Hello,

We supply monitoring systems to petrochemical plants, and we want a wheeled, explosion-proof inspection robot to sell as part of them. It takes over the operators' rounds: reading gauges, spotting hot bearings, finding methane from a distance and measuring gas where it stands. We expect to order 120 a year and can pay 45,000 euros each, ex works.

It works outdoors in Zone 1, gas group IIB, with surfaces under 135 °C and sealing to IP65. IEC 60079-0 and 60079-1 apply. Our test house wants 8 bar taken as the explosion pressure in a single chamber, and 16 bar where small chambers open into one another.

It must pass 800 mm gaps, and pipes 900 mm above the floor whichever way its cameras point. It may be 1,250 mm long and weigh 260 kg, the limit of our lifts. It patrols at 3 km/h for 8 hours on one charge, from a 48 V supply at 240 W on average. It has to turn on the spot, climb 20° ramps, hold there when power fails and stand jolts of 3 g. At patrol speed it must stop before a floor edge, and it must do so in reverse too. The cameras need to look all round, and from straight up to straight down.

Our wireless charging docks are already installed. They give 450 W, their coils are centred 314 mm above the floor, and the robot backs up to them. If a robot dies on its round, the crew must be able to tow it out without opening anything in the hazardous area.

You are a sheet-metal and machining shop, and we won't pay for moulds or casting patterns. Please plan final assembly for two fitters.

Regards

**Design reasoning**

**1. What 260 kg, 20° and 8 bar demand**

I size at the brief's limits.
- Weight: 260 × 9.81 = 2,551 N, or 638 N a wheel.
- Ramp: 2,551 × sin 20° × 0.14 m = 122 Nm in all, 30.5 Nm a wheel on 280 mm tyres.
- Turning on the spot, with a grip of 0.9: 638 × 0.9 × 550/630 × 0.14 = 70 Nm a wheel.
- Blast: 0.8 MPa on a hull opening of 384 × 664 mm lifts the lid with 204 kN.
- Energy: 240 W × 8 h = 1,920 Wh.

**2. Four fixed wheels, all driven, that steer by skidding**

Steered wheels would scrub less, but each needs a second flameproof motor and a moving cable. Driving only two wheels asks 61 Nm of each on the ramp. The chosen drive gives 1.27 × 40 × 0.9 = 46 Nm rated, so four are driven. The reducer allows 110 Nm at peak, enough for the 70 Nm of a turn. At 3,000 rpm the robot runs 1.1 m/s.

The 2 Nm spring brake holds 80 Nm at the wheel. If only the lower pair grips, it needs 61 Nm. The tyres are solid antistatic rubber and there is no suspension, which helps to hold the price and costs some grip on uneven ground. The keel lies 70 mm up; the crest of a 20° ramp rises 46 mm between the wheels.

**3. A flameproof can for each motor**

Motors inside the hull would put four shaft flame paths in its walls, and a drive change would open it. Instead, motor and reducer sit in a turned aluminium can. Its mounting plate bolts to the frame's side, and the drive comes out whole.

Two 32907 taper roller bearings carry the wheel. The tyre's middle lies within the outer one, so the wheel doesn't overhang and the reducer only gives torque. A bronze bush 26 mm long, with 0.15 mm of play on the 35 mm shaft, is the flame path.

**4. A welded hull, tied through the middle**

A cast hull needs a pattern, so this one is welded from laser-cut S355 plate, with floor and walls 8 mm thick. A bare floor would reach 0.48 × 0.8 × 384²/8² = 885 MPa. To stay under 0.6 of yield it would have to be 16.5 mm thick and 21 kg heavier. A rib under the floor and two stays that tie it to the lid weigh about 4 kg together; two partitions brace the floor further. The stress they leave in floor and rib isn't shown yet and has to be calculated before the pressure test.

The lid is 18 mm of 7075 aluminium and weighs about 17 kg, so two fitters can lift it. Its 32 M8 screws at 15 kN and two M16 at 90 kN clamp with 660 kN against the 204. In the 12 bar test a stay carries at most 77 of its 90 kN. The joint is 30 mm wide outside the seal, with 12.5 mm between groove and screw holes.

**5. A camera head that is its own case**

If the head opened into the hull, the chambers would follow one another and the hull would see the higher pressure. So the head's floor is closed, and all leads pass one potted bushing. Its plug mates as the head is set down. A slip ring lets the head pan endlessly.

Geared motors with brakes would hold the axes, but a worm needs no brake. At a lead angle of 4.8° it locks itself, and the stepper's detent backs it up. Both axes use the same design of housing, worm and 40-tooth wheel.

| Axis | Needed | Available |
|---|---|---|
| Tilt | methane detector 1.2 kg × 9.81 × 0.08 m = 0.94 Nm, plus seals | 0.2 × 40 × 0.45 = 3.6 Nm |
| Pan, on 20° with the cameras straight down | 1.2 × 9.81 × 0.157 × sin 20° = 0.63 Nm, plus seals | 0.13 × 40 × 0.45 = 2.3 Nm |

Column, tubes and caps are stainless steel.

**6. A thin shell, the dock and the floor's edge**

The shell holds no pressure, so 1.5 mm sheet is enough. The charging pad sits 314 mm up. Its cover is phenolic laminate, as metal would screen the coil. A steel guard below it reaches 11 mm further back than the pad's face, so a wall or a post meets the guard first.

The front drop sensors see the floor 381 mm ahead of the front wheels' contact. At 3 km/h, with 0.1 s of delay and 1.5 m/s² of braking, the robot needs 0.31 m. At 1.1 m/s it would need 0.51 m, so the controller must hold it to patrol speed, forward and in reverse. In the belly's slope, rear sensors would see the floor only 156 mm behind the rear wheels' contact, half of what patrol speed needs. So they stand on the bracket behind the rear panel and look out through it, 45° down: 451 + 235 − 245 = 441 mm behind that contact.

These sums are for an edge met head-on. All drop sensors sit 140 mm inboard of the tyres' middles; at 30° askew the front ones leave 381 − 140 × tan 30° = 300 mm, too little. They must move outward or look further ahead.

**7. Supply, stop circuit and leads**

- Pack: 48 V × 50 Ah = 2,400 Wh. Charging at 8 A takes at least 6.3 h.
- Emergency stop: two contacts feed a safety relay, which cuts contactor and torque. The spring brakes then close.
- Recovery: a 24 V hand pack on the service socket lifts the brakes, and two M12 eyes in front take the tow. As the socket has to be opened for this, the need is missed: the brakes must get a release that works from outside, with nothing opened, before the design is released. It has to be worked out whether a 24 V reserve in the hull, behind a flameproof switch, feeds the 28 W of the four brakes for the length of a tow, or a lever with its own flame path enters each motor can. The model doesn't have this release.
- One hybrid cable serves each wheel, with a loop under the hull so that the drive can be drawn out.
- Apart from the head's leads, each cable leaves the hull through its own flameproof gland. Leads to the deck's fittings lie in bights on the lid, so the shell can be lifted.

Motors, reducers, bearings, drivers, sensors, glands and pack are bought.

**8. Making 120 a year without moulds**

- Frame, shell and brackets: mostly laser-cut and bent sheet, powder coated; frame and shell are welded. Flat blanks with bends need no tools of their own.
- Hull: welded and stress relieved; then flange and stays are milled level together. They carry 3 mm of stock for this.
- Drive parts, rims, head base and column: turned from slices, tube or bar, and drilled where they need it.
- Worm housings: milled from the solid, both bearing seats bored in line.
- Worm wheels: bronze, hobbed straight and run in.
- Column and camera tubes: flame paths and flameproof threads are finished after welding, which would distort them.

**9. Order of assembly**

1. Weld frame, hull and shell; machine the hull; coat.
2. Build four drives on the bench and bolt them into the frame.
3. Set the hull on the beams; close the belly hatches.
4. Fit pack, straps and wired trays, then seals and lid.
5. Fit brackets, shell and end panels, then pad and guard.
6. Build the head round its neck and set it on the lid.
7. Fit lidar and gas detector; bolt on the wheels.

For service, wheels, drives and head come off with the lid in place. Fuses and pack lie under the lid, which is opened only in the workshop.

**10. Check against the brief**

| Target | Verdict |
|---|---|
| Gauges, hot bearings, methane, gas on the spot | a zoom camera, thermal camera, laser and catalytic detector are fitted; their readings are to be tested in a plant |
| 800 mm gap | met: 700 mm over the tyres |
| 900 mm headroom | met: 652 + √(114² + 53.5²) = 778 mm with a camera tilted, 719 mm level |
| 1,250 mm length | met: 1,092 mm, guard to front sensors |
| 260 kg | to be tested: the working figure is 230 kg, as the pieces add up to about 229 kg; 30 kg are left for leads, welds and paint |
| 3 km/h | met: 1.1 m/s available |
| 20° ramp, hold without power | met by the sums above |
| Turn on the spot | met for short turns: 70 Nm lies above the rated 46 but under the peak of 110 |
| 8 h at 240 W, 48 V | met with a new pack: 80 % of it; the real draw, and what cold and ageing leave, are to be tested |
| 3 g jolts | pack straps met for an upward jolt: 3 × 21 × 9.81 = 618 N, a quarter at each cushion, gives 155 × 43/45 = 148 MPa against a yield of 235; the rest to be tested |
| Stop before an edge | missed in front for edges met 30° askew; head-on, to be tested at 3 km/h, forward and in reverse: the robot needs 0.31 m, and its sensors see the floor 381 mm ahead and 441 mm behind; for edges met askew the front ones must be changed first |
| View all round, up and down | met: endless pan, ±90° tilt; straight down, the cameras see the robot's own deck, and the buyer is to be asked if that will do |
| Dock at 314 mm, 450 W | height and rating met; the gap to the dock's coil, with the guard 11 mm further back than the pad, to be tested |
| Towing without opening anything | missed: the hull stays shut, but the service socket's cap must come off, and the hand pack must be approved for Zone 1 |
| Zone 1, IIB, 8 and 16 bar, 135 °C, IP65 | to be tested, with the pack's place in the hull to be agreed with the test house |
| No moulds or patterns | met |
| Two fitters | to be tested on the first robot |
| 45,000 euros | not costed: parts and hours must be priced before an offer; four equal drives, one worm drive design for both axes, bought motors and laser-cut plate serve it |

Weak spots still open:
- The worm wheels are the head's wearing parts; an endurance run must show their life. Their 0.14° of play means each preset is approached from one side.
- The grid before the thermal camera covers about a quarter of its window, so the camera must be calibrated with it in place.
- The column shades the lidar to the rear; whether the rear sonars cover that sector is to be tested.

design.py (build123d, millimetres) builds the pieces and their assembly, and ends with product, the parts list, where each made piece names the folder of its shop programs. Its other words: bodies: what moves as one, the first standing still; joins: how the copies of a body hold; joints: a tree, each at 0 in the pose drawn; couples: gears, screws, belts and cables; rolls: how it runs on the floor; cables: drawn only; order: each copy with the way it comes from, and how far; show: about six seconds of the product at work; along: threaded on before the wire is fixed; yearly: how many are made in a year; spec: the ratings, loads, sizes and flows of such a product; drives: what moves each axis; tools: tool points with their payload; unit: two parts of one bought reducer or screw. Part 1 of 5:

FILE: design.py
"""Wheeled explosion-proof inspection robot: four skid-steered wheels, a flameproof hull under a sheet shell, and a pan-tilt camera head."""

from itertools import accumulate, pairwise
from math import acos, asin, cos, degrees, pi, radians, sin, sqrt, tan

from build123d import *


# x to the right, y forward, z up; the origin lies on the floor under the pan axis.
SIDES = (1, -1)
ENDS = (-1, 1)

# Metric threads: coarse pitch and clearance hole; from M16 up they have the fine pitch, but for the stays' screws
PITCH = {3: 0.5, 4: 0.7, 5: 0.8, 6: 1, 8: 1.25, 10: 1.5, 12: 1.75}
CLEAR = {3: 3.4, 4: 4.5, 5: 5.5, 6: 6.6, 8: 9, 10: 11, 12: 13.5, 16: 16.5}
FINE = 1.5
LEAD_IN = 0.5
EDGE_BREAK = 0.3  # on the cut edges that a hand meets
GLAND_D, DRIVE_GLAND_D = 16, 20  # M16 and M20 x 1.5 cable entries, EN 60423
GLAND_L, DRIVE_GLAND_L, DETECTOR_GLAND_L, GLAND_SHANK = 40, 45, 25, 15  # flameproof glands, above and below their seats
DOWEL_D = 4  # ISO 2338
DOWEL_TIGHT, DOWEL_SLIP, DOWEL_DEPTH = DOWEL_D - 0.01, DOWEL_D + 0.02, 8  # reamed
CLINCH_HOLE = 5.4  # M4 self-clinching nut
STANDOFF_HOLE, STANDOFF_L = {4: 7.1, 6: 8.7}, 10
PLUG_L, PLUG_GROOVE = 13, 3  # flameproof threaded joint: five full threads behind an O-ring
SPIGOT_L, SPIGOT_RING, SPIGOT_GAP = 18, 3, 0.1  # flameproof spigot, IEC 60079-1 group IIB: 13 mm of unbroken flame path lie inside its O-ring
FACE_GROOVE, FACE_GROOVE_DEPTH = 3, 1.5  # squeezes an O-ring of 2 mm cord by a quarter
PRESS = 0.02  # interference of a bearing ring in or on its seat
FLAME_GAP = 0.15  # on the diameter of a shaft's flame path

# Wheels
TYRE_D, TYRE_W, OVER_TYRES = 280, 70, 700
TREAD_BLOCKS, TREAD_DEPTH, TREAD_GAP = 28, 6, 5
AXLE_Y, AXLE_Z = (-245, 305), TYRE_D / 2
RIM_D, RIM_WALL, RIM_WEB, RIM_LIP = 190, 6, 6, 4
WHEEL_PCD, WHEEL_PILOT = 100, 60  # hub face 4 x M10 on PCD 100

# Frame
FRAME_X, FRAME_Y, FRAME_T = 250, 402, 8
FRAME_LOW, FRAME_TOP, FRAME_CHIN = 70, 215, 112
KEEL_Y = (-295, 355)
INNER_X = FRAME_X - FRAME_T
BELLY_T, BELLY_INSET = 2, 5
BEAM_Y, BEAM_T, BEAM_H = 385, 20, 70
BEAM_SCREW_Z = (160, 200)
BAR_Y, BAR_W, BAR_H, BAR_WALL = 90, 40, 20, 2
FRAME_WINDOW, FRAME_WINDOW_Z = (384, 70), 128  # between the axles
DRAIN_D, DRAIN_X, DRAIN_Y = 20, 215, (-270, -120, 30, 180, 330)  # in the keel
HATCH, HATCH_LAP, HATCH_Y = (160, 130), 20, 140  # a spanner reaches the floor's glands through these
EYE_D, EYE_AT = 12, (180, 180)  # both beams take DIN 580 eye bolts, for towing and for lifting by a spreader that reaches past both ends

DRIVE_D, DRIVE_PCD, PLATE_T, RECESS_D, RECESS_DEPTH = 150, 132, 16, 84, 3
CAN_D, CAN_BORE, CAN_L, CAN_THREAD, CAN_CAP_T, CAN_CAP_FLOOR = 100, 88, 216, 90, 6, 3
REDUCER_D, REDUCER_L, REDUCER_PILOT, REDUCER_PCD, OUTPUT_D, OUTPUT_L = 80, 88, 60, 70, 20, 40  # size 80 planetary reducer
MOTOR_W, MOTOR_PILOT, MOTOR_PCD, MOTOR_SHAFT = 60, 50, 70, 14  # 60 mm servo face
MOTOR_FLANGE, MOTOR_L, BRAKE_L, ENCODER_L = 8, 78, 26, 10
MOTOR_SOCKET_X, MOTOR_SOCKET = 20, (14, 24, 19)  # keyed, beside the encoder; 11 mm behind the encoder are left for the cores
WHEEL_RATIO = 40
KEY_W, KEY_L, KEY_Z, KEYWAY_TOP = 6, 26, 24, 12.8  # DIN 6885 key for a 20 mm shaft
RUN_OUT_D, RUN_OUT_L = 26.4, 6  # the keyway ends in this recess
TAPER_BORE, TAPER_D, TAPER_W, TAPER_Z = 35, 55, 14, (13, 55)  # taper roller bearing 32907, ISO 355: the cone is as wide as the whole bearing
CAGE_PROUD, CAGE_ROOM, CONE_GAP = 1, (49, 3), 1  # the cage stands out of its cup into a recess of the hub, and the cone keeps this gap to the flame bush
BUSH_NOSE_D, BUSH_STOP = 39.5, (40, 1.5)  # the bush's ends pass inside the cages, and it is pressed against a lip in the hub
BUSH_D, BUSH_PRESS, LOCKNUT_D, LOCKNUT_T = 43, 0.08, 52, 9  # locknut KMK7
HUB_D, HUB_FLANGE, HUB_END, HUB_SEAL_D, SEAL_W, HUB_RING_D = 72, 10, 76.5, 42, 7, 100
SHAFT_START, SHAFT_FLANGE_D, SHAFT_FLANGE_Z = 4, 118, (77.5, 87.5)
RIM_END = OVER_TYRES / 2 - FRAME_X

HULL_X, HULL_Y, HULL_T, HULL_H = 192, 332, 8, 146
FLOOR_EDGE, FLOOR_EAR, FLOOR_Z = 8, (145, 400), FRAME_TOP + HULL_T
RIB_T, RIB_H, STAY_D, STAY_Y = 12, 24, 32, 144
STAY_HEAD_D, STAY_HEAD_L, STAY_THREAD, STAY_PITCH, STAY_TAPPED, STAY_HOLE = 50, 14, 16, 2, 30, 17.5
STAY_WASHER, STAY_RING_D = (45, 17, 6), 21  # hardened washer DIN 6340; the screw is sealed by an O-ring in the stay's top, which carries no load
FLANGE_W, FLANGE_T, LID_T = 38, 12, 18
FLANGE_STOCK = 3  # on flange and stays, milled off the welded and stress-relieved hull
LID_Z = FLOOR_Z + HULL_H + FLANGE_T
LID_TOP = LID_Z + LID_T
LID_SCREW_INSET, LID_PITCHES = 25, (6, 10)
LID_DOWEL_D, LID_DOWEL_L = 6, 24  # ISO 2338; two of them guide the lid down onto its seal
LID_DOWEL_TIGHT, LID_DOWEL_FREE = LID_DOWEL_D - 0.01, LID_DOWEL_D + 0.3
CORD_INSET, CORD_D, CORD_GROOVE, CORD_DEPTH, CORD_CORNER = 6, 3, 4, 2.3, 14
HULL_BOLT_X = (-120, -60, 60, 120)
ENTRY_X, ENTRY_Z = range(-160, 161, 40), 340
MOTOR_ENTRY = (30, 165)
POST_D, POST_H = 20, 14
PACK_W, PACK_L, PACK_H = 316, 224, 135
PACK_GRIP_X, PACK_GRIP, PACK_GRIP_BAR = 128, (46, 100, 32), 12  # a sunk handle at each end
CUSHION, CUSHION_GAP = (30, 60, 5), 3.4  # foam, squeezed by a third
PARTITION_Y, PARTITION_T, PARTITION_H = PACK_L / 2 + CUSHION_GAP, 3, 134
STRAP_X, STRAP_Y, STRAP_W, STRAP_T = 177, 70, 30, 3
TRAY_Y, TRAY_W, TRAY_L, TRAY_T, TRAY_POST, TRAY_NOTCH = 227, 370, 196, 5, (138, 82), (96, 62)
TRAY_Z = FLOOR_Z + POST_H
TRAY_TOP = TRAY_Z + TRAY_T
UNIT_EAR, UNIT_FOOT, TERMINAL_H = 12, 3, 8
DRIVER_X, DRIVER_SIZE = 165, (34, 118, 64)
UNITS = {  # place on the trays, then width, length and height
    "Main contactor": ((-112, -170), (40, 44, 56)),
    "Contactor": ((-70, -170), (40, 44, 56)),
    "Fuse holder": ((-95, -270), (30, 60, 30)),
    "Fuse block": ((-130, -260), (30, 60, 30)),
    "Precharge unit": ((-67, -270), (20, 60, 40)),
    "Brake chopper": ((0, -220), (90, 28, 36)),
    "Safety relay": ((137, 227), (18, 96, 64)),
    "Converter": ((95, -172), (64, 56, 36)),
    "Charger": ((95, -268), (64, 76, 52)),
    "Computer": ((-62, 262), (130, 90, 50)),
    "Network switch": ((-92, 164), (76, 40, 36)),
    "Radio": ((92, 164), (70, 40, 26)),
    "Service terminal": ((-137.5, 245), (18, 40, 30)),
}
RF_BARRIERS_AT, RF_BARRIER = ((98, 209), (42, 209)), (20, 30, 20)  # they lie across the tray
BOARD_T, BOARD_CORNER, BOARD_INSET, BOARD_HOLE, SPACER_H = 1.6, 3, 5, 3.2, 8
CONTROL_BOARD, CONTROL_AT = (110, 80), (70, 262)
BUS_BOARD, BUS_AT = (100, 70), (-5, -285)
STEPPER_BOARD, STEPPER_BOARD_Y = (58, 36), (-52, -22)
CONTROL_PLUGS = {"24 V in": (-36, 32), "stop loop": (-20, 32), "contactor": (-4, 32), "safe torque off": (12, 32), "beacon": (28, 32),
                 "head": (-33, -32), "drives CAN": (-12, -32), "range sensors": (10, -32), "gas detector": (33, -32)}
STEPPER_PLUGS = {"supply": (-24.5, 0), "motor": (24.5, 0), "feedback": (-11, -13.3)}
BUS_STUDS, BUS_OUTPUTS_X, BUS_TERMINAL_Y = ((0, 24), (0, -22)), (-37, -20, 20, 37), -13

# Shell: the corners of its inside surface
SKIN, SKIN_R = 1.5, 1.5
END_X, END_Y, SIDE_X, SIDE_Y = 234, 472, 297, 240
SKIRT_Z, CHIN_Z, EAVE_Z, SHOULDER_Z, DECK_Z = FRAME_TOP, 258, 409, 427, 474
DECK_REAR, DECK_FRONT = (242, -335), (261, 235)
DECK_TOP = DECK_Z + SKIN
SEAM_Z = EAVE_Z - SKIN  # from here up the inner edges lie in a seam, and stay square
ARCH_Z, ARCH_END, ARCH_CLIP, ARCH_TOP, ARCH_FOOT = 304, 372, 14, 95, 150
LIP_W = 21
RIM_SCREW_X, RIM_SCREW_Z, LIP_SCREW_X = 225, (399, 361, 322, 284), (90, 135, 180)
CHIN_SCREW_X, CHIN_SCREW_V = 222, (-16, -30, -44)
SLOPE_SCREWS = ((183, 85), (222, 85), (153, 54), (222, 54), (153, 26), (222, 26))
NOSE_SCREWS = ((60, 32), (120, 32))
SOUND_SLOT, SOUND_SLOT_V = (92, 34), 26
SLOPE_COVER_R, SLOPE_COVER_V = 125, (72, 150)  # a segment of a circle, hanging from the rear slope's upper edge
WINDOWS_X, WINDOW_Z = ((-212, -56), (146, 212)), (282, 390)
HEAD_HOLE = 192
ANTENNA_AT, ANTENNA_D, ANTENNA_H = (178, 175), 44, 7
GROMMET_HOLE, GROMMETS_AT = 12, ((-33, -305), (0, -251))
SONAR_X, SONAR_Z, DROP_V, SENSOR_STUD = 175, 340, -32, 22
REAR_SENSOR_X, REAR_SONAR_Z, REAR_DROP_HOLE = 222, 180, 30  # a sonar in the rear beam, and a drop sensor on the bulkhead that looks out through this hole in the rear panel, guard each side when it reverses
BULKHEAD_T, BULKHEAD_X, EAR_X, EAR_L, FOOT_Y = 3, 231, 140, 98, 372
NOSE_X, NOSE_L = 135, 50
PANEL_GAP = STANDOFF_L - BULKHEAD_T
BULKHEAD_Y = END_Y + SKIN - PANEL_GAP

# Rear fittings
PAD_AT, PAD_BOX, PAD_BOX_T, PAD_BACK_T = (47, 314), (194, 184, 95), 2, 3
PAD_OPENING, PAD_BOLTS, PAD_CABLE_HOLE = (150, 130), ((-60, -24), (60, -24), (-60, 51), (60, 51)), 34
PAD_FRAME, PAD_FRAME_SCREW = (184, 164, 6), (83, 73)
PAD_COVER, PAD_CLIP, PAD_EDGE = (180, 160, 20), 24, 2
PAD_COVER_SCREW, COIL_POCKET, COIL_FACE, COIL_D, COIL_T, COIL_LEAD = (62, 52), 136, 2.5, 126, 10, 12
PAD_CROSS = (16, 2, 0.8)  # engraved on the coil's axis; the dock is set to it
STOP_AT, BONDING_AT = (7, 73), 52
GUARD_W, GUARD_T, GUARD_Z, GUARD_Y, GUARD_LIP, GUARD_BOLT = 200, 4, 205, -607, 26, (60, 172)
BLOCK_AT, BLOCK, SOCKET_PITCH, SOCKET_BORE, SOCKET_SCREWS, SOCKET_CAP_D = (-136, 346), (124, 58, 20), 68, 30, 31, 46
BLOCK_SCREW_PITCH = 36
SWITCH_AT, SWITCH, SWITCH_SCREW_PITCH = (170, 353), (44, 58, 16), 44
INTERCOM_W, INTERCOM_L, INTERCOM_Z, INTERCOM_SCREW = 104, 38, 362, (30, 378)

# Deck fittings
STAND_Y, STAND_X, STAND_T, STAND_FOOT, STAND_SCREW = -277, 62, 3, 50, (53, -305)
DOUBLER, DOUBLER_Y = (200, 66, 5), -298  # under the deck
SHELF_Z, SHELF_X, SHELF_L, STAND_TAPER = 618, 32, 52, 36
STAND_NOTCH = (36, 36)  # in the foot, under the sensor's mouth
DETECTOR_Z, DETECTOR_D, DETECTOR_L, DETECTOR_EAR, SENSOR_D, SENSOR_OUT = 600, 90, 72, (52, -36), 46, 32
DETECTOR_ENTRY = (48, 32, 24)
LAMP_D, LAMP_H, LAMP_BASE = 54, 54, 12
LIDAR_Y, LIDAR_Z, LIDAR_D, LIDAR_H = 300, 490, 104, 88
LIDAR_PLATE_D, LIDAR_PLATE_T, LIDAR_PCD, LIDAR_COLLAR_D, LIDAR_COLLAR_WALL, LIDAR_HOLE = 126, 4, 113, 90, 2, 24

MODULE, WHEEL_TEETH, WHEEL_W, WHEEL_HUB_D, WHEEL_HUB_L = 1, 40, 10, 30, 9
BACKLASH = 0.025  # off worm and wheel each: 0.14 degrees at the head, which comes to every preset from one side
WORM_PITCH_D, WORM_L, WORM_SCREW_X = 12, 20, 17
WORM_LEAD = pi * MODULE
LEAD_ANGLE = degrees(MODULE / WORM_PITCH_D)
CENTRES = (MODULE * WHEEL_TEETH + WORM_PITCH_D) / 2
MOUNT_Z, MOUNT_T, MOUNT_X, MOUNT_BACK, MOUNT_CORNER, MOUNT_BEVEL = 22, 5.5, (-32, 28), -31, 6, 30
MOUNT_CLIP_Y = 28  # from here the plate's corner is cut back, to clear the spigot of the column's cap
FAR_LUG, FAR_LUG_W, NEAR_LUG = (-24, -15.5), 21, (20, 28)
FAR_BEARING_X, NEAR_BEARING_X, SHIM_T = -21.5, 20, 1  # the shim is chosen to leave the worm 0.02 of end float
STEPPER_W, STEPPER_CLIP, STEPPER_SCREWS, STEPPER_PILOT, STEPPER_SHAFT = 35, 4, 26, 22, 5  # NEMA 14 face
STEPPER_L = (31, 52)  # pan, tilt
PILOT_RECESS = (STEPPER_PILOT + 0.5, 2.3)  # free all round: the motor lines up on its own shaft before it is screwed down
MOUNT_PCD, MOUNT_SCREWS, HALL_X, HALL_H = 29, ((-12, -24), (12, -24), (-26, 4)), 23, 8
MOUNT_BORE, MOUNT_PILOT_L, MOUNT_DOWELS = 23, 4, ((0, -26), (-26, -10))  # the sleeve's pilot (tilt) or two dowels (pan) fix the centre distance
TILT_RANGE, TILT_OVERRUN, DOG_ANGLE, STOP_PIN_R = 90, 5, 225, 18.5  # a pin in the tilt wheel's hub meets two pins in the housing
HEAD_SHAFT_D, HEAD_SHAFT_BORE, FLAT_DEPTH, BOSS_FLAT_DEPTH = 20, 12, 0.5, 1.5

# Pan base and column
PAN_D, PAN_BORE, PAN_H, PAN_FLOOR, PAN_PCD = 186, 159, 56, 14, 172  # every screw hole in the floor is blind, with 3 mm of metal or more under it
PAN_SUMP, PAN_SUMP_D, STEPPER_POCKET_X, STEPPER_POCKET_W, STEPPER_POCKET_R = 8, 56, (17, 70), 41, 6.5  # the floor is this thin under slip ring and stepper
PAN_PILOT_D, PAN_PILOT_L, PAN_DOWEL_ANGLE = 44, 11, 22.5  # a pilot and a dowel set the head on the lid, a second dowel clocks the neck
PAN_TOP = LID_TOP + PAN_H
NECK_D, NECK_H, NECK_FLANGE = 134, 58, 13
NECK_UNDER, NECK_SKIRT = 7, 4
NECK_Z = PAN_TOP - NECK_UNDER
PAN_WHEEL_Z = NECK_Z - MOUNT_Z
PAN_BEARING, PAN_BEARING_Z, PAN_SEAL_D = (20, 42, 12), (451, 492), 25  # 6004
HEAD_SEAL_D = 150  # O-ring under the head
SLIP_RING_D, SLIP_RING_L, SLIP_RING_PCD, BUSHING_AT = 22, 40, 32, (-46, 0)  # a stock capsule of 24 ways
PAN_NOSE_D, PAN_NOSE_FLOOR = 36, 6  # under the pilot, a nose closes the slip ring's well
BUSHING_D, BUSHING_BODY, CONNECTOR_EAR = 25, (30, 8), (14, 3)  # the bushing's plain sleeve has 13.5 mm of flame path in the floor
HEAD_PLUG_D, HEAD_PLUG_L, HEAD_SOCKET_D, HEAD_SOCKET_SCREW, HEAD_SOCKET_TAIL = 18, 8, 24, 21, 15  # they mate as the head is set down
COLLAR_T, COLLAR_HOLE = 8, 11
COLUMN_D, COLUMN_BORE, COLUMN_Z, COLUMN_H, SPINDLE_FLANGE = 112, 92.4, 519, 183, 4
# The column's seat on the spindle: the screws sit in a wider step, so their holes pass clear of the O-ring; 12.5 mm of flame path lie inside the ring
FOOT_BORE, FOOT_STEP, FOOT_SEAL, FOOT_L, FOOT_FLOOR, FOOT_RING_Z, COLUMN_RELIEF = 103, 11, 100, 29, 22, 14.5, 80
FOOT_SCREW, FOOT_SCREWS, FOOT_SCREW_Z = 5, 6, 7
CAP_D, CAP_H, CAP_BORE, CAP_PCD = 122, 16, 93, 102
COLUMN_PLATE_ARC, COLUMN_PLATE_H, COLUMN_PLATE_Z, COLUMN_PLATE_ANGLE = 56, 52, 570, -38  # the head's rating plate

# Tilt axis and camera housings
TILT_Z, CAMERA_X = 652, 135
SLEEVE_D, SLEEVE_FOOT, SLEEVE_END, SLEEVE_SPIGOT, SLEEVE_PCD = 56, 62, 76, 36, 46
COLUMN_BOSS_X, SLEEVE_RING_X = 38, 56.5  # each sleeve sits in a welded boss, with 16.5 mm of flame path inside its O-ring and blind screw holes
TILT_BEARING, TILT_BEARING_X = (20, 32, 7), 60  # 6804
TILT_SHAFT_X, TILT_RING_X, TILT_CABLE_X, TILT_CABLE_HOLE = 104, 89, -12, 10.5  # 13 mm of flame path from the shaft's end to the boss's O-ring
BOSS_D, BOSS_X, BOSS_SCREW_X = 44, (77, 106), 82
TUBE_D, TUBE_BORE, TUBE_Y, TUBE_THREAD, TUBE_SHOULDER = 92, 80, (-103, 95), 85, 19  # the housings balance fore and aft on the tilt axis
TUBE_CAP_D, REAR_CAP_T, BEZEL_T, NAME_PLATE = 94, 10, 12, (44, 28, 0.8)
HOOK_HOLE, HOOK_DEPTH = 4.1, 4  # in the rims of rear caps and bezels, for a hook spanner
PANE_D, PANE_T, APERTURE, PANE_LIP, GASKET_T, RING_THREAD, RING_T, RING_BORE = 62, 8, 50, 4, 1, 68, 8, 54
HEATER_D, HEATER_T, HEATER_L, HEATER_GAP = 47, 1, 12, 1  # the heater's sleeve stands on the sled, and keeps this gap to all that turns with the bezel
GRID_D, GRID_T, GRID_BAR, GRID_PITCH, GRID_PCD = 82, 4, 3, 20, 74  # guards the germanium: the 25 mm ball of IEC 60079-0 stops over 5 mm short of the pane
CEMENT_T = 1  # each pane is cemented over its edge and its lap, 14 mm in all
SHIELD_R, SHIELD_ARC, SHIELD_Y, SHIELD_POST_Y, SHIELD_POST_D = 52, 110, (-96, 114), (-63, 57), 12
SHIELD_POST_H, POST_SEAT = 6.2, 0.5
SLED_W, SLED_T, SLED_DROP, SLED_SCREW_Y, SLED_END_X = 25, 10, 27, (-3, 57), 7
SLED_RING_T, SLED_DRAW = 3, 0.1  # the sled is so much shorter than the tube's shoulders are apart
LEAD_BLOCK, LEAD_BLOCK_Y, LEAD_BLOCK_SCREW_Y = (28, 14, 20), -62, (-57, -47)  # on the sled behind the camera, where a finger reaches it from the tube's open rear
LEAD_SOCKET_D, LEAD_SOCKET_DEPTH, LEAD_SOCKET_PITCH, LEAD_SOCKET_DROP = 7, 2, 9, 19
CAMERA_SIZES = ((50, 56, -20, 68, 44), (44, 50, -12, 64, 36))  # zoom and thermal camera: width, height, back, front and lens
METHANE_D, METHANE_L, METHANE_DROP, METHANE_Y, METHANE_EAR = 64, 140, 80, -8, 79
ENTRY_BOSS_D, ENTRY_BOSS_L, ENTRY_BOSS_Y, METHANE_LEAD_Y = 24, 12, 45, -10  # the methane detector's lead enters the right tube by a flameproof gland, low on its inner side


# ---------------------------------------------------------------- places

def at(origin, way=(0, 0, 1), x=None):
    """A place whose z points that way. A screw and its hole share one, with z out of the work."""
    return Plane(origin, x_dir=x, z_dir=way).location


def circle(d, count, z=0, start=0, up=1):
    return [at((d / 2 * cos(a), d / 2 * sin(a), z), (0, 0, up), (1, 0, 0)) for a in (radians(start + 360 * k / count) for k in range(count))]


def radial(d, count, z, start=0):
    return [place * at((d / 2, 0, z), (1, 0, 0)) for place in (Rot(0, 0, start + 360 * k / count) for k in range(count))]


def spots(points, z=0, up=1):
    return [at((x, y, z), (0, 0, up), (1, 0, 0)) for x, y in points]


def corners(x, y):
    return [(i * x, j * y) for j in ENDS for i in SIDES]


def both_sides(points):
    return [(i * x, y) for i in SIDES for x, y in points]


def within(frames, places):
    return [frame * place for frame in frames for place in places]


def board_holes(size, centre=(0, 0)):
    return [(centre[0] + x, centre[1] + y) for x, y in corners(size[0] / 2 - BOARD_INSET, size[1] / 2 - BOARD_INSET)]


def ear_holes(centre, size):
    return [(centre[0], centre[1] + end * (size[1] + UNIT_EAR) / 2) for end in ENDS]


TURNED_ROUND, UPSIDE_DOWN = Rot(0, 0, 180), Rot(180, 0, 0)
DRIVES = [at((side * FRAME_X, y, AXLE_Z), (side, 0, 0), (0, side, 0)) for y in AXLE_Y for side in SIDES]
FACE = Plane.XZ.offset(END_Y + SKIN).location
CHIN = at((0, -END_Y - SKIN, CHIN_Z), (0, -1, -1), (1, 0, 0))
BULKHEAD = Plane.XZ.offset(BULKHEAD_Y).location
REAR_SLOPE = at((0, -END_Y, EAVE_Z), (0, EAVE_Z - DECK_Z, END_Y + DECK_REAR[1]), (1, 0, 0))
FRONT_SLOPE = at((0, END_Y, EAVE_Z), (0, DECK_Z - EAVE_Z, END_Y - DECK_FRONT[1]), (-1, 0, 0))
NOSE_FALL = (DECK_Z - EAVE_Z) / (END_Y - DECK_FRONT[1])
LIDAR_FOOT = DECK_Z - (LIDAR_Y - DECK_FRONT[1]) * NOSE_FALL
PAD = FACE * Pos(*PAD_AT, SKIN)
STAND = Plane.XZ.offset(STAND_T - STAND_Y).location
DETECTOR = STAND * Pos(0, DETECTOR_Z, 0)
WORM_DRIVES = [Pos(0, 0, PAN_WHEEL_Z), at((0, 0, TILT_Z), (1, 0, 0), (0, 0, -1))]
WORM = at((0, CENTRES, 0), (1, 0, 0), (0, 1, 0))
SLEEVES = [at((0, 0, TILT_Z), (side, 0, 0), (0, 0, -1)) for side in SIDES]
CAMERAS = [at((side * CAMERA_X, 0, TILT_Z), (0, 1, 0), (-1, 0, 0)) for side in SIDES]

LID_X, LID_Y = HULL_X + LID_SCREW_INSET, HULL_Y + LID_SCREW_INSET
LID_SCREWS = [(LID_X * (2 * i / LID_PITCHES[0] - 1), LID_Y * (2 * j / LID_PITCHES[1] - 1)) for j in range(LID_PITCHES[1] + 1) for i in range(LID_PITCHES[0] + 1) if i in (0, LID_PITCHES[0]) or j in (0, LID_PITCHES[1])]
LID_DOWELS = both_sides([(LID_X, LID_Y / LID_PITCHES[1])])  # off the middle, so the lid goes on one way only
TRAY_POSTS = [(x, end * TRAY_Y + y) for end in ENDS for x, y in corners(*TRAY_POST)]
DRIVERS_AT = [(side * DRIVER_X, end * TRAY_Y) for end in ENDS for side in SIDES]
UNIT_SCREWS = sorted((hole for unit in (*UNITS.values(), *((place, DRIVER_SIZE) for place in DRIVERS_AT)) for hole in ear_holes(*unit)), key=lambda hole: hole[1])
UNIT_SCREWS += [(x + reach, y) for x, y in RF_BARRIERS_AT for _, reach in ear_holes((0, 0), RF_BARRIER)]
CHIN_HOLES = both_sides([(CHIN_SCREW_X, v) for v in CHIN_SCREW_V])
FLANGE_SCREWS = [(RIM_SCREW_X, z) for z in RIM_SCREW_Z]
FRONT_LIP_SCREWS = both_sides([(x, RIM_SCREW_Z[0]) for x in LIP_SCREW_X])
REAR_LIP_SCREWS = [(x, z) for x, z in FRONT_LIP_SCREWS if abs(x - PAD_AT[0]) > PAD_BOX[0] / 2]
GUARD_BOLTS = [(PAD_AT[0] + side * GUARD_BOLT[0], GUARD_BOLT[1]) for side in SIDES]
PAD_STANDOFFS = [(PAD_AT[0] + x, PAD_AT[1] + z) for x, z in PAD_BOLTS]
SOCKETS = [(side * SOCKET_PITCH / 2, 0) for side in SIDES]
SOCKET_HOLES = [(x + u, v) for x, _ in SOCKETS for u, v in corners(SOCKET_SCREWS / 2, SOCKET_SCREWS / 2)]
BLOCK_SCREWS = [(BLOCK_AT[0], BLOCK_AT[1] + end * BLOCK_SCREW_PITCH / 2) for end in ENDS]
SWITCH_SCREWS = [(SWITCH_AT[0], SWITCH_AT[1] + end * SWITCH_SCREW_PITCH / 2) for end in ENDS]
SLEEVE_SCREWS = corners(SLEEVE_PCD / 2 * sin(radians(30)), SLEEVE_PCD / 2 * cos(radians(30)))
PANE_Z = TUBE_Y[1] + BEZEL_T - PANE_LIP - CEMENT_T - PANE_T
CUSHION_Z = PANE_Z - 0.8 * GASKET_T  # the ring squeezes the pane's cushion by a fifth
HEATER_Z = PANE_Z - HEATER_GAP - HEATER_L
LEAD_SOCKETS = spots([(k * LEAD_SOCKET_PITCH, -LEAD_SOCKET_DROP) for k in (0, *SIDES)], LEAD_BLOCK_Y, -1)
SLED_Y = (TUBE_Y[0] + TUBE_SHOULDER, TUBE_Y[1] - TUBE_SHOULDER)
SLED_ENDS = both_sides([(SLED_END_X, -SLED_DROP - SLED_T / 2)])
METHANE_POST_Y = [METHANE_Y + end * METHANE_EAR for end in ENDS]
SHIELD_SEATS = [at((0, TUBE_D / 2 - POST_SEAT, y), (0, 1, 0)) for y in SHIELD_POST_Y]
METHANE_SEATS = [at((0, POST_SEAT - TUBE_D / 2, y), (0, -1, 0)) for y in METHANE_POST_Y]
ENTRY_BOSS = Rot(0, 0, -45) * at((TUBE_BORE / 2, 0, ENTRY_BOSS_Y), (1, 0, 0), (0, 0, -1))
PAN_DOWEL = tuple(circle(PAN_PCD, 1, 0, PAN_DOWEL_ANGLE)[0].position)[:2]
HEAD_SOCKET_SCREWS = [(0, end * HEAD_SOCKET_SCREW) for end in ENDS]
KEEL_Z = FRAME_LOW + BELLY_INSET
BELLY_WALL, BELLY_CHIN, BELLY_KEEL = BEAM_Y + BEAM_T / 2, FRAME_CHIN + BELLY_INSET + 2, KEEL_Z + BELLY_T
REAR_SONARS = [at((side * REAR_SENSOR_X, -BELLY_WALL - BELLY_T, REAR_SONAR_Z), (0, -1, 0), (1, 0, 0)) for side in SIDES]
REAR_DROPS = within([CHIN], spots(both_sides([(SONAR_X, DROP_V)]), -PANEL_GAP))
HATCHES = [Pos(0, end * HATCH_Y, KEEL_Z) for end in ENDS]
HATCH_SCREWS = corners((HATCH[0] + HATCH_LAP) / 2, (HATCH[1] + HATCH_LAP) / 2)
EYES = both_sides([EYE_AT])
STAYS = [(0, end * STAY_Y) for end in ENDS]
BOARDS = [(CONTROL_BOARD, CONTROL_AT, TRAY_TOP), (BUS_BOARD, BUS_AT, TRAY_TOP), (STEPPER_BOARD, (0, STEPPER_BOARD_Y[0]), LID_TOP + PAN_FLOOR), (STEPPER_BOARD, (0, STEPPER_BOARD_Y[1]), COLUMN_Z + FOOT_FLOOR)]


# ---------------------------------------------------------------- features

UPWARD, DOWNWARD = (Align.CENTER, Align.CENTER, Align.MIN), (Align.CENTER, Align.CENTER, Align.MAX)


def outline(points):
    return Face(Wire.make_polygon([Vector(*p) for p in points]))


def section(*steps):
    """The half section of a round piece, from corners (diameter, z) or (diameter, z, chamfer)."""
    ring, points = [Vector(s[0] / 2, 0, s[1]) for s in steps], []
    for k, (step, p) in enumerate(zip(steps, ring)):
        points += [p + (q - p).normalized() * step[2] for q in (ring[k - 1], ring[(k + 1) % len(ring)])] if len(step) > 2 else [p]
    return outline(points)


def plug(d, z, way):
    """Corners of a flameproof male thread from its shoulder at z: the O-ring's groove, then the thread."""
    return [(d - 2.8, z), (d - 2.8, z + way * PLUG_GROOVE), (d, z + way * PLUG_GROOVE, 0.8), (d, z + way * PLUG_L, 1)]


def mouth(d, z, way):
    """Corners of the female thread that takes a plug, from its end face at z: the O-ring's seat, the thread, then the core bore."""
    return [(d + 0.4, z, LEAD_IN), (d + 0.4, z + way * PLUG_GROOVE), (d, z + way * PLUG_GROOVE), (d, z + way * (PLUG_L + 0.5)), (core(d), z + way * (PLUG_L + 0.5))]


def flame_spigot(bore):
    """Corners of a flameproof spigot for that bore, down from its shoulder at z = 0: the O-ring's groove, then the flame path."""
    d, near, far = bore - SPIGOT_GAP, PLUG_GROOVE / 2 - SPIGOT_RING, -PLUG_GROOVE / 2 - SPIGOT_RING
    return [(d, 0), (d, near), (bore - 3, near), (bore - 3, far), (d, far), (d, -SPIGOT_L, LEAD_IN)]


def core(d, pitch=None):
    """The diameter to which a thread's hole is drilled or bored."""
    return round(d - (pitch or PITCH.get(d, FINE)) + 1e-6, 1)


def holes(places, d, depth):
    with Locations(*places):
        Cylinder(d / 2, depth, align=DOWNWARD, mode=Mode.SUBTRACT)


def blind_threads(places, d, depth, pitch=None):
    """Tapped to that depth and drilled two pitches further, to the drill's point."""
    floor, drill = -depth - 2 * (pitch or PITCH[d]), core(d, pitch)
    hole = Solid.revolve(section((0, 0), (d, 0), (d, -depth), (drill, -depth), (drill, floor), (0, floor - 0.18 * drill)), 360, Axis.Z)
    add([place * hole for place in places], mode=Mode.SUBTRACT)


def blind_holes(places, d, depth):
    """Drilled to that depth, with the drill's point below it."""
    hole = Solid.revolve(section((0, 0), (d, 0), (d, -depth), (0, -depth - 0.3 * d)), 360, Axis.Z)
    add([place * hole for place in places], mode=Mode.SUBTRACT)


def countersunk(places, d, depth):
    """Clearance holes for ISO 10642 heads."""
    head = 2.24 * d + 0.1
    hole = Solid.revolve(section((0, 1), (head + 2, 1), (CLEAR[d], (CLEAR[d] - head) / 2), (CLEAR[d], -depth), (0, -depth)), 360, Axis.Z)
    add([place * hole for place in places], mode=Mode.SUBTRACT)


def face_groove(d, place, w=FACE_GROOVE, depth=FACE_GROOVE_DEPTH):
    """For an O-ring whose cord lies on that diameter."""
    add(place * Solid.revolve(section((d - w, 0), (d + w, 0), (d + w, -depth), (d - w, -depth)), 360, Axis.Z), mode=Mode.SUBTRACT)


def across(path, x0, x1):
    """The flat faces of a strip from x0 to x1 that follows a path of (y, z); its metal lies left of the path."""
    return [[(x0, *a), (x1, *a), (x1, *b), (x0, *b)] for a, b in pairwise(path)]


def fold(faces, t, r, edge_break=0):
    """Sheet metal, t thick, on flat faces given by their corners. The first is seen counter-clockwise from the metal's side;
    each later one hangs on an earlier one along a common edge, by a bend of inside radius r. edge_break takes the corners off the shell's cut edges."""
    faces, bends = [[Vector(*p) for p in face] for face in faces], []
    edges = lambda face: list(pairwise(face + face[:1]))
    normal = lambda face: sum((a.cross(b) for a, b in edges(face)), Vector()).normalized()
    for j, face in enumerate(faces[1:], 1):
        i, a, b = next((i, a, b) for i in range(j) for a, b in edges(faces[i]) if a in face and b in face)
        if (a, b) in edges(face):
            face.reverse()
        bends.append((i, j, a, b))
    normals, flats, roots = [normal(face) for face in faces], list(faces), []
    for i, j, a, b in bends:
        along, angle = (b - a).normalized(), normals[i].get_angle(normals[j])
        inward = {i: normals[i].cross(along), j: along.cross(normals[j])}
        radius = r if inward[j].dot(normals[i]) < 0 else -r - t
        setback = abs(radius) * tan(radians(angle / 2))
        for k, way in inward.items():
            beyond, kept = lambda p: (p - a).dot(way) - setback, []
            for p, q in edges(flats[k]):
                kept += [p] * (beyond(p) > -1e-9) + ([p + (q - p) * (beyond(p) / (beyond(p) - beyond(q)))] if beyond(p) * beyond(q) < -1e-9 else [])
            flats[k] = kept
        roots.append((along, angle, inward, radius, setback))
    solids = [Solid.extrude(outline(flat), n * t) for flat, n in zip(flats, normals)]
    for k, solid in enumerate(solids if edge_break else []):
        folds = [(a + inward[k] * setback, inward[k]) for (_, _, a, _), (_, _, inward, _, setback) in zip(bends, roots) if k in inward]
        inside, *_, outside = solid.faces().sort_by(Axis((0, 0, 0), normals[k]))
        rim = [*outside.edges(), *(edge for edge in inside.edges() if edge.center().Z < SEAM_Z)]
        solids[k] = solid.chamfer(edge_break, None, [edge for edge in rim if all((edge.center() - p).dot(way) > 1e-4 for p, way in folds)])
    for (i, j, a, b), (along, angle, inward, radius, setback) in zip(bends, roots):
        spans = [[0, (b - a).length], *([(p - a).dot(along) for p in flats[k] if abs((p - a).dot(way) - setback) < 1e-4] for k, way in inward.items())]
        p, q = (a + inward[i] * setback + along * s for s in (max(map(min, spans)), min(map(max, spans))))
        solids.append(Solid.revolve(outline([p, q, q + normals[i] * t, p + normals[i] * t]), angle, Axis(p - normals[i] * radius, normals[i].cross(normals[j]))))
    add(solids)


def on(frame, u, v, w=0):
    return tuple((frame * Pos(u, v, w)).position)


# ---------------------------------------------------------------- frame

def make_frame_side():
    """Lies flat: its x is the robot's y, its y the height."""
    with BuildPart() as side:
        with BuildSketch() as plan:
            Polygon((-FRAME_Y, FRAME_TOP), (-FRAME_Y, FRAME_CHIN), (KEEL_Y[0], FRAME_LOW), (KEEL_Y[1], FRAME_LOW), (FRAME_Y, FRAME_CHIN), (FRAME_Y, FRAME_TOP), align=None)
            fillet(plan.vertices(), 4)
            with Locations((sum(AXLE_Y) / 2, FRAME_WINDOW_Z)):
                RectangleRounded(*FRAME_WINDOW, 25, mode=Mode.SUBTRACT)
        extrude(amount=FRAME_T)
        axles = spots([(y, AXLE_Z) for y in AXLE_Y], FRAME_T)
        holes(axles, CAN_D + 0.4, FRAME_T)
        holes(within(axles, circle(DRIVE_PCD, 6)), 8, FRAME_T)
        holes(spots([(end * BEAM_Y, z) for end in ENDS for z in BEAM_SCREW_Z], FRAME_T), CLEAR[8], FRAME_T)
    return side.part


def make_belly_pan():
    wall, chin, keel = BELLY_WALL, BELLY_CHIN, BELLY_KEEL
    with BuildPart() as pan:
        fold(across([(wall, FRAME_TOP), (wall, chin), (KEEL_Y[1] - 2, keel), (KEEL_Y[0], keel), (-wall, chin), (-wall, FRAME_TOP)], -INNER_X, INNER_X), BELLY_T, BELLY_T)
        holes([at((x, -wall - BELLY_T, z), (0, -1, 0)) for x, z in GUARD_BOLTS], CLEAR[8], BELLY_T)
        holes([at((GUARD_BOLTS[1][0], wall + BELLY_T, GUARD_BOLT[1]), (0, 1, 0))], CLEAR[8], BELLY_T)  # earthing strap
        holes([at((x, end * (wall + BELLY_T), z), (0, end, 0)) for end in ENDS for x, z in EYES], CLEAR[EYE_D], BELLY_T)
        holes(REAR_SONARS, CLEAR[16], BELLY_T)
        holes(spots(both_sides([(DRAIN_X, y) for y in DRAIN_Y]), keel), DRAIN_D, BELLY_T)
        holes(within(HATCHES, spots(HATCH_SCREWS, BELLY_T)), CLINCH_HOLE, BELLY_T)
        with BuildSketch(*HATCHES):
            RectangleRounded(*HATCH, 15)
        extrude(amount=BELLY_T, mode=Mode.SUBTRACT)
    return pan.part


def make_belly_hatch():
    with BuildPart() as hatch:
        with BuildSketch():
            RectangleRounded(HATCH[0] + 2 * HATCH_LAP, HATCH[1] + 2 * HATCH_LAP, HATCH_LAP / 2)
        extrude(amount=-BELLY_T)
        holes(spots(HATCH_SCREWS), CLEAR[4], BELLY_T)
    return hatch.part


def make_cross_bar():
    with BuildPart() as bar:
        with BuildSketch(Plane.YZ):
            RectangleRounded(BAR_W, BAR_H, 2 * BAR_WALL)
            RectangleRounded(BAR_W - 2 * BAR_WALL, BAR_H - 2 * BAR_WALL, BAR_WALL, mode=Mode.SUBTRACT)
        extrude(amount=INNER_X, both=True)
        holes([at((0, 0, -BAR_H / 2), (0, 0, -1))], 5.5, BAR_WALL)  # vents the tube for welding
    return bar.part


def make_end_beam():
    with BuildPart() as beam:
        Box(2 * INNER_X, BEAM_T, BEAM_H, align=DOWNWARD)
        blind_threads(spots([(x, 0) for x in HULL_BOLT_X]), 8, 19)
        blind_threads([at((side * INNER_X, 0, z - FRAME_TOP), (side, 0, 0)) for side in SIDES for z in BEAM_SCREW_Z], 8, 19)
        holes([at((x, -BEAM_T / 2, z - FRAME_TOP), (0, -1, 0)) for x, z in GUARD_BOLTS], 8, BEAM_T)
        holes([at((x, -BEAM_T / 2, z - FRAME_TOP), (0, -1, 0)) for x, z in EYES], EYE_D, BEAM_T)
        holes([at((side * REAR_SENSOR_X, -BEAM_T / 2, REAR_SONAR_Z - FRAME_TOP), (0, -1, 0)) for side in SIDES], GLAND_D, BEAM_T)
    return beam.part


def make_guard():
    wall = -BEAM_Y - BEAM_T / 2 - BELLY_T
    with BuildPart() as guard:
        fold(across([(wall, GUARD_BOLT[1] - 16), (wall, GUARD_Z), (GUARD_Y, GUARD_Z), (GUARD_Y, GUARD_Z - GUARD_LIP)], -GUARD_W / 2, GUARD_W / 2), GUARD_T, GUARD_T)
        holes([at((side * GUARD_BOLT[0], wall, GUARD_BOLT[1]), (0, 1, 0)) for side in SIDES], CLEAR[8], GUARD_T)
    return guard.part


# ---------------------------------------------------------------- wheel drive

REDUCER_SEAT = 6.5  # metal under the heads of the reducer's screws
HUB_FACE = PLATE_T + HUB_FLANGE
CUP_SEATS = (TAPER_Z[0] + TAPER_W, TAPER_Z[1])
BUSH_L = CUP_SEATS[1] - CUP_SEATS[0] - 2 * CONE_GAP


def make_drive_plate():
    floor, ring = PLATE_T - RECESS_DEPTH, REDUCER_D + 1
    with BuildPart() as plate:
        revolve(section((DRIVE_D, PLATE_T, LEAD_IN), (DRIVE_D, 0, LEAD_IN), *plug(CAN_THREAD, 0, -1), (ring, -PLUG_L, LEAD_IN), (ring, 0), (REDUCER_PILOT, 0, LEAD_IN), (REDUCER_PILOT, 4),
                        (LOCKNUT_D + 4, 4), (LOCKNUT_D + 4, floor), (RECESS_D, floor), (RECESS_D, PLATE_T, LEAD_IN)), Axis.Z)
        face_groove(HUB_RING_D, Pos(0, 0, PLATE_T))
        holes(circle(DRIVE_PCD, 6, PLATE_T), CLEAR[8], PLATE_T)
        holes(circle(DRIVE_PCD, 2, PLATE_T, 90), 5, PLATE_T)
        holes(circle(REDUCER_PCD, 4, floor, 45), CLEAR[6], floor)
        holes(circle(REDUCER_PCD, 4, floor, 45), 11, floor - REDUCER_SEAT)
    return plate.part


def make_motor_can():
    with BuildPart() as can:
        revolve(section((CAN_D, -CAN_L, LEAD_IN), (CAN_D, 0, LEAD_IN), *mouth(CAN_THREAD, 0, -1), (core(CAN_THREAD), -18), (CAN_BORE, -19),
                        (CAN_BORE, 19 - CAN_L), (core(CAN_THREAD), 18 - CAN_L), *mouth(CAN_THREAD, -CAN_L, 1)[::-1]), Axis.Z)
    return can.part


def make_can_cap():
    """Its shoulder lies at z = 0."""
    with BuildPart() as cap:
        revolve(section((DRIVE_GLAND_D, -CAN_CAP_T), (CAN_D, -CAN_CAP_T, 1), (CAN_D, 0), *plug(CAN_THREAD, 0, 1), (76, PLUG_L, LEAD_IN), (76, CAN_CAP_FLOOR), (DRIVE_GLAND_D, CAN_CAP_FLOOR)), Axis.Z)
        blind_holes(circle(60, 2, -CAN_CAP_T, up=-1), 6.1, 4)  # for a pin spanner
    return cap.part


def make_hub():
    foot, cup, (inner, outer), (room, depth), (lip, lip_w) = PLATE_T - RECESS_DEPTH + 0.5, TAPER_D - PRESS, CUP_SEATS, CAGE_ROOM, BUSH_STOP
    with BuildPart() as hub:
        revolve(section((RECESS_D - 0.05, foot, LEAD_IN), (RECESS_D - 0.05, PLATE_T), (DRIVE_D, PLATE_T, LEAD_IN), (DRIVE_D, HUB_FACE, LEAD_IN), (HUB_D, HUB_FACE, 4), (HUB_D, HUB_END, 1),
                        (cup, HUB_END, LEAD_IN), (cup, outer), (room, outer), (room, outer - depth), (BUSH_D, outer - depth, LEAD_IN), (BUSH_D, inner + depth + lip_w), (lip, inner + depth + lip_w),
                        (lip, inner + depth), (room, inner + depth), (room, inner), (cup, inner), (cup, foot, LEAD_IN)), Axis.Z)
        holes(circle(DRIVE_PCD, 6, HUB_FACE), CLEAR[8], HUB_FLANGE)
        holes(circle(DRIVE_PCD, 2, HUB_FACE, 90), CLEAR[5], HUB_FLANGE)
    return hub.part


def make_flame_bush():
    bore = TAPER_BORE + FLAME_GAP + 0.05  # pressing it in closes the bore by 0.05
    seat, nose = BUSH_D + BUSH_PRESS, CAGE_ROOM[1] - CONE_GAP
    with BuildPart() as bush:
        revolve(section((bore, 0, 0.3), (BUSH_NOSE_D, 0), (BUSH_NOSE_D, nose + BUSH_STOP[1]), (seat, nose + BUSH_STOP[1], LEAD_IN), (seat, BUSH_L - nose, 0.3), (BUSH_NOSE_D, BUSH_L - nose),
                        (BUSH_NOSE_D, BUSH_L), (bore, BUSH_L, 0.3)), Axis.Z)
    return bush.part


def make_wheel_shaft():
    shoulder, (inner, outer), pilot = TAPER_Z[1] + TAPER_W, SHAFT_FLANGE_Z, WHEEL_PILOT - 0.1
    with BuildPart() as shaft:
        revolve(section((TAPER_BORE, SHAFT_START, 1), (TAPER_BORE, TAPER_Z[1]), (TAPER_BORE + PRESS, TAPER_Z[1] + 1), (TAPER_BORE + PRESS, shoulder),
                        (HUB_SEAL_D, shoulder, LEAD_IN), (HUB_SEAL_D, inner), (SHAFT_FLANGE_D, inner, LEAD_IN), (SHAFT_FLANGE_D, outer, LEAD_IN),
                        (pilot, outer), (pilot, outer + RIM_WEB, 1), (0, outer + RIM_WEB), (0, OUTPUT_L + 8), (OUTPUT_D, OUTPUT_L + 8), (OUTPUT_D, OUTPUT_L + RUN_OUT_L),
                        (RUN_OUT_D, OUTPUT_L + RUN_OUT_L), (RUN_OUT_D, OUTPUT_L), (OUTPUT_D, OUTPUT_L), (OUTPUT_D, SHAFT_START, LEAD_IN)), Axis.Z)
        with BuildSketch(Plane.XY.offset(SHAFT_START)):
            Rectangle(KEYWAY_TOP, KEY_W, align=(Align.MIN, Align.CENTER))
        extrude(amount=OUTPUT_L - SHAFT_START, mode=Mode.SUBTRACT)
        holes(circle(WHEEL_PCD, 4, outer, 45), 10, outer - inner)
    return shaft.part

def make_rim():
    start, web, well = RIM_END - TYRE_W, SHAFT_FLANGE_Z[1], RIM_D - 2 * RIM_WALL
    with BuildPart() as rim:
        revolve(section((RIM_D, start, 1), (RIM_D, RIM_END - RIM_LIP), (RIM_D + 2 * RIM_LIP, RIM_END - RIM_LIP), (RIM_D + 2 * RIM_LIP, RIM_END, 1), (well, RIM_END, 1), (well, web + RIM_WEB, 4),
                        (WHEEL_PILOT, web + RIM_WEB, LEAD_IN), (WHEEL_PILOT, web, LEAD_IN), (well, web, 6), (well, start, 1)), Axis.Z)
        holes(circle(WHEEL_PCD, 4, web + RIM_WEB, 45), CLEAR[10], RIM_WEB)
    return rim.part


def make_tyre():
    start, middle, root = RIM_END - TYRE_W, RIM_END - TYRE_W / 2, TYRE_D - 2 * TREAD_DEPTH
    with BuildPart() as tyre:
        revolve(section((RIM_D, start + 1), (RIM_D + 30, start), (TYRE_D - 24, start), (TYRE_D - 8, start + 2), (TYRE_D, start + 8), (TYRE_D, middle - 1.5), (TYRE_D - 4, middle - 1), (TYRE_D - 4, middle + 1), (TYRE_D, middle + 1.5),
                        (TYRE_D, RIM_END - 8), (TYRE_D - 8, RIM_END - 2), (TYRE_D - 24, RIM_END), (RIM_D + 2 * RIM_LIP + 1, RIM_END), (RIM_D + 2 * RIM_LIP + 1, RIM_END - RIM_LIP), (RIM_D, RIM_END - RIM_LIP)), Axis.Z)
        for row, way in enumerate(SIDES):
            with Locations((0, 0, middle + way * (TYRE_W / 4 - 1))), PolarLocations(root / 2, TREAD_BLOCKS, start_angle=row * 180 / TREAD_BLOCKS):
                Box(2 * TREAD_DEPTH, TREAD_GAP, TYRE_W / 2 + 6, rotation=(way * 8, 0, 0), align=(Align.MIN, Align.CENTER, Align.CENTER), mode=Mode.SUBTRACT)
    return tyre.part


def keyway(d, z0, z1, w, top, mode=Mode.SUBTRACT):
    with Locations((d / 2 - w / 2, 0, z0)):
        Box(top - d / 2 + w / 2, w, z1 - z0, align=(Align.MIN, Align.CENTER, Align.MIN), mode=mode)


def make_reducer():
    with BuildPart() as case:
        revolve(section((25.1, 3), (REDUCER_PILOT - 0.04, 3, LEAD_IN), (REDUCER_PILOT - 0.04, 0), (REDUCER_D, 0, 1), (REDUCER_D, -REDUCER_L, 1), (MOTOR_PILOT, -REDUCER_L), (MOTOR_PILOT, 4 - REDUCER_L),
                        (26.1, 4 - REDUCER_L), (26.1, -72), (60.4, -72), (60.4, -22), (25.1, -22)), Axis.Z)
        holes(circle(REDUCER_PCD, 4, 0, 45), 6, 12)
        holes(circle(MOTOR_PCD, 4, -REDUCER_L, 45, -1), 5, 11)
    return case.part


def make_reducer_output():
    with BuildPart() as output:
        revolve(section((0, OUTPUT_L), (OUTPUT_D, OUTPUT_L, LEAD_IN), (OUTPUT_D, 3.5), (25, 3.5), (25, -22.1), (60, -22.1), (60, -52), (0, -52)), Axis.Z)
        with BuildSketch(Plane.YZ.offset(KEYWAY_TOP - 0.2 - KEY_W)), Locations((0, KEY_Z)):
            SlotOverall(KEY_L, KEY_W, rotation=90)
        extrude(amount=KEY_W, mode=Mode.SUBTRACT)
    return output.part


def make_key():
    with BuildPart() as key:
        with BuildSketch(Plane.YZ.offset(KEYWAY_TOP - 0.2 - KEY_W)), Locations((0, KEY_Z)):
            SlotOverall(KEY_L, KEY_W, rotation=90)
        extrude(amount=KEY_W)
    return key.part


def make_reducer_input():
    with BuildPart() as hub:
        revolve(section((0, -52.1), (44, -52.1), (44, -71.9), (26, -71.9), (26, 4.5 - REDUCER_L), (MOTOR_SHAFT, 4.5 - REDUCER_L, LEAD_IN), (MOTOR_SHAFT, 31 - REDUCER_L), (0, 31 - REDUCER_L)), Axis.Z)
        keyway(MOTOR_SHAFT, 4 - REDUCER_L, 31 - REDUCER_L, 5, 9.3)
    return hub.part


def make_motor():
    """Its face lies at z = 0."""
    with BuildPart() as case:
        for length, clip in ((MOTOR_FLANGE, 4), (MOTOR_L, 18)):
            with BuildSketch() as plan:
                Rectangle(MOTOR_W, MOTOR_W)
                chamfer(plan.vertices(), clip)
            extrude(amount=-length)
        Cylinder(MOTOR_PILOT / 2 - 0.02, 3, align=UPWARD)
        revolve(section((0, 3), (17.1, 3), (17.1, -14), (33, -14), (33, -66), (10.1, -66), (10.1, -MOTOR_L), (0, -MOTOR_L)), Axis.Z, mode=Mode.SUBTRACT)
        holes(circle(MOTOR_PCD, 4, 0, 45), CLEAR[5], MOTOR_FLANGE)
    return case.part


def make_motor_shaft():
    tail = 6 - MOTOR_L - BRAKE_L - ENCODER_L
    with BuildPart() as shaft:
        revolve(section((0, 30), (MOTOR_SHAFT, 30, LEAD_IN), (MOTOR_SHAFT, 3.5), (17, 3.5), (17, -14.1), (32, -14.1), (32, -65.9), (10, -65.9), (10, tail), (0, tail)), Axis.Z)
        keyway(MOTOR_SHAFT, 8, 28, 5, 9, Mode.ADD)
    return shaft.part


def make_motor_brake():
    with BuildPart() as brake:
        revolve(section((10.1, -MOTOR_L), (58, -MOTOR_L, 1), (58, -MOTOR_L - BRAKE_L, 1), (10.1, -MOTOR_L - BRAKE_L)), Axis.Z)
    return brake.part


def make_motor_encoder():
    top = -MOTOR_L - BRAKE_L
    with BuildPart() as encoder:
        revolve(section((10.4, top), (52, top), (52, top - ENCODER_L, 3), (0, top - ENCODER_L), (0, top + 5 - ENCODER_L), (10.4, top + 5 - ENCODER_L)), Axis.Z)
        with Locations((MOTOR_SOCKET_X, 0, top)):
            Box(*MOTOR_SOCKET, align=(Align.MIN, Align.CENTER, Align.MAX))
    return encoder.part


def make_taper_cup():
    """Its back face lies at z = 0."""
    with BuildPart() as cup:
        revolve(section((48, 0), (TAPER_D, 0, 0.3), (TAPER_D, 11.5, 0.3), (52.6, 11.5)), Axis.Z)
    return cup.part


def make_taper_cone():
    """With its rollers and cage; its small face is flush with the cup's back."""
    with BuildPart() as cone:
        revolve(section((TAPER_BORE, 0, 0.3), (42, 0), (42, -CAGE_PROUD), (46.5, -CAGE_PROUD), (46.5, 1), (48.34, 1), (52.34, 11), (44, 12.5), (44, TAPER_W), (TAPER_BORE, TAPER_W, 0.3)), Axis.Z)
    return cone.part


def make_locknut():
    with BuildPart() as nut:
        revolve(section((TAPER_BORE, 0), (LOCKNUT_D, 0, LEAD_IN), (LOCKNUT_D, LOCKNUT_T - 2), (44, LOCKNUT_T), (TAPER_BORE, LOCKNUT_T)), Axis.Z)
        with PolarLocations(LOCKNUT_D / 2, 4):
            Box(4, 5, LOCKNUT_T, align=UPWARD, mode=Mode.SUBTRACT)
    return nut.part


ELBOW_THREAD, ELBOW_MOUTH = 9, 12


def elbow_outlet(d):
    return at((d + 14, 0, d / 2 + 4.5), (1, 0, 0))


def make_elbow_gland(d):
    """Its thread points to -z, its outlet along +x. The cores are potted in its knee, and its body swivels in the threaded nipple."""
    outlet = elbow_outlet(d)
    with BuildPart() as gland:
        Cylinder(d / 2, ELBOW_THREAD, align=DOWNWARD)
        hexagon(d + 4, 0, 3)
        Cylinder(d / 2 + 1.5, d + 7, align=UPWARD)
        with Locations(outlet):
            Cylinder(d / 2 + 1, outlet.position.X, align=DOWNWARD)
        holes(spots([(0, 0)], -ELBOW_THREAD, -1), d - 4, ELBOW_MOUTH)
        holes([outlet], d - 6, ELBOW_MOUTH)
    return gland.part


# ---------------------------------------------------------------- hull

def make_hull_floor():
    with BuildPart() as floor:
        with BuildSketch() as plan:
            Rectangle(2 * (HULL_X + HULL_T + FLOOR_EDGE), 2 * (HULL_Y + HULL_T + FLOOR_EDGE))
            Rectangle(2 * FLOOR_EAR[0], 2 * FLOOR_EAR[1])
            fillet(plan.vertices(), 10)
        extrude(amount=HULL_T)
        holes(spots([(x, end * BEAM_Y) for end in ENDS for x in HULL_BOLT_X], HULL_T), CLEAR[8], HULL_T)
        holes(spots(corners(*MOTOR_ENTRY), HULL_T), DRIVE_GLAND_D, HULL_T)
    return floor.part


def make_hull_rib():
    with BuildPart() as rib:
        Box(RIB_T, 2 * (HULL_Y + HULL_T), RIB_H, align=DOWNWARD)
    return rib.part


def make_hull_stay():
    """Its top lies in the flange's plane, with 13 mm of flame path outside the O-ring round the lid's screw."""
    top, flare = LID_Z - FLOOR_Z, (STAY_HEAD_D - STAY_D) / 2
    with BuildPart() as stay:
        revolve(section((0, 0), (STAY_D, 0), (STAY_D, top - STAY_HEAD_L - flare), (STAY_HEAD_D, top - STAY_HEAD_L), (STAY_HEAD_D, top), (0, top)), Axis.Z)
        blind_threads([Pos(0, 0, top)], STAY_THREAD, STAY_TAPPED, STAY_PITCH)
        face_groove(STAY_RING_D, Pos(0, 0, top))
    return stay.part


def make_hull_side():
    with BuildPart() as wall:
        with BuildSketch():
            Rectangle(2 * (HULL_Y + HULL_T), HULL_H, align=(Align.CENTER, Align.MIN))
        extrude(amount=HULL_T)
    return wall.part


def make_hull_end():
    with BuildPart() as wall:
        with BuildSketch():
            Rectangle(2 * HULL_X, HULL_H, align=(Align.CENTER, Align.MIN))
        extrude(amount=HULL_T)
        holes(spots([(x, ENTRY_Z - FLOOR_Z) for x in ENTRY_X], HULL_T), GLAND_D, HULL_T)
    return wall.part


def make_partition():
    with BuildPart() as partition:
        with BuildSketch() as plan:
            Rectangle(2 * HULL_X, PARTITION_H, align=(Align.CENTER, Align.MIN))
            chamfer(plan.vertices().group_by(Axis.Y)[0], 10)  # clears the floor's weld bead
        extrude(amount=PARTITION_T)
    return partition.part


def make_hull_flange():
    """The lid's seal lies in its groove by its own weight; 30 mm of flame path lie outside it, and 12.5 before a screw's hole."""
    with BuildPart() as flange:
        with BuildSketch():
            RectangleRounded(2 * (HULL_X + FLANGE_W), 2 * (HULL_Y + FLANGE_W), FLANGE_W - LID_SCREW_INSET)
            RectangleRounded(2 * HULL_X, 2 * HULL_Y, 8, mode=Mode.SUBTRACT)
        extrude(amount=FLANGE_T)
        extrude(Pos(0, 0, FLANGE_T) * cord_track(CORD_GROOVE), CORD_DEPTH, dir=(0, 0, -1), mode=Mode.SUBTRACT)
        holes(spots(LID_SCREWS, FLANGE_T), 8, FLANGE_T)
        holes(spots(LID_DOWELS, FLANGE_T), LID_DOWEL_TIGHT, FLANGE_T)
    return flange.part


def cord_track(width):
    with BuildSketch() as track:
        for way, mode in ((1, Mode.ADD), (-1, Mode.SUBTRACT)):
            RectangleRounded(2 * (HULL_X + CORD_INSET) + way * width, 2 * (HULL_Y + CORD_INSET) + way * width, CORD_CORNER + way * width / 2, mode=mode)
    return track.sketch
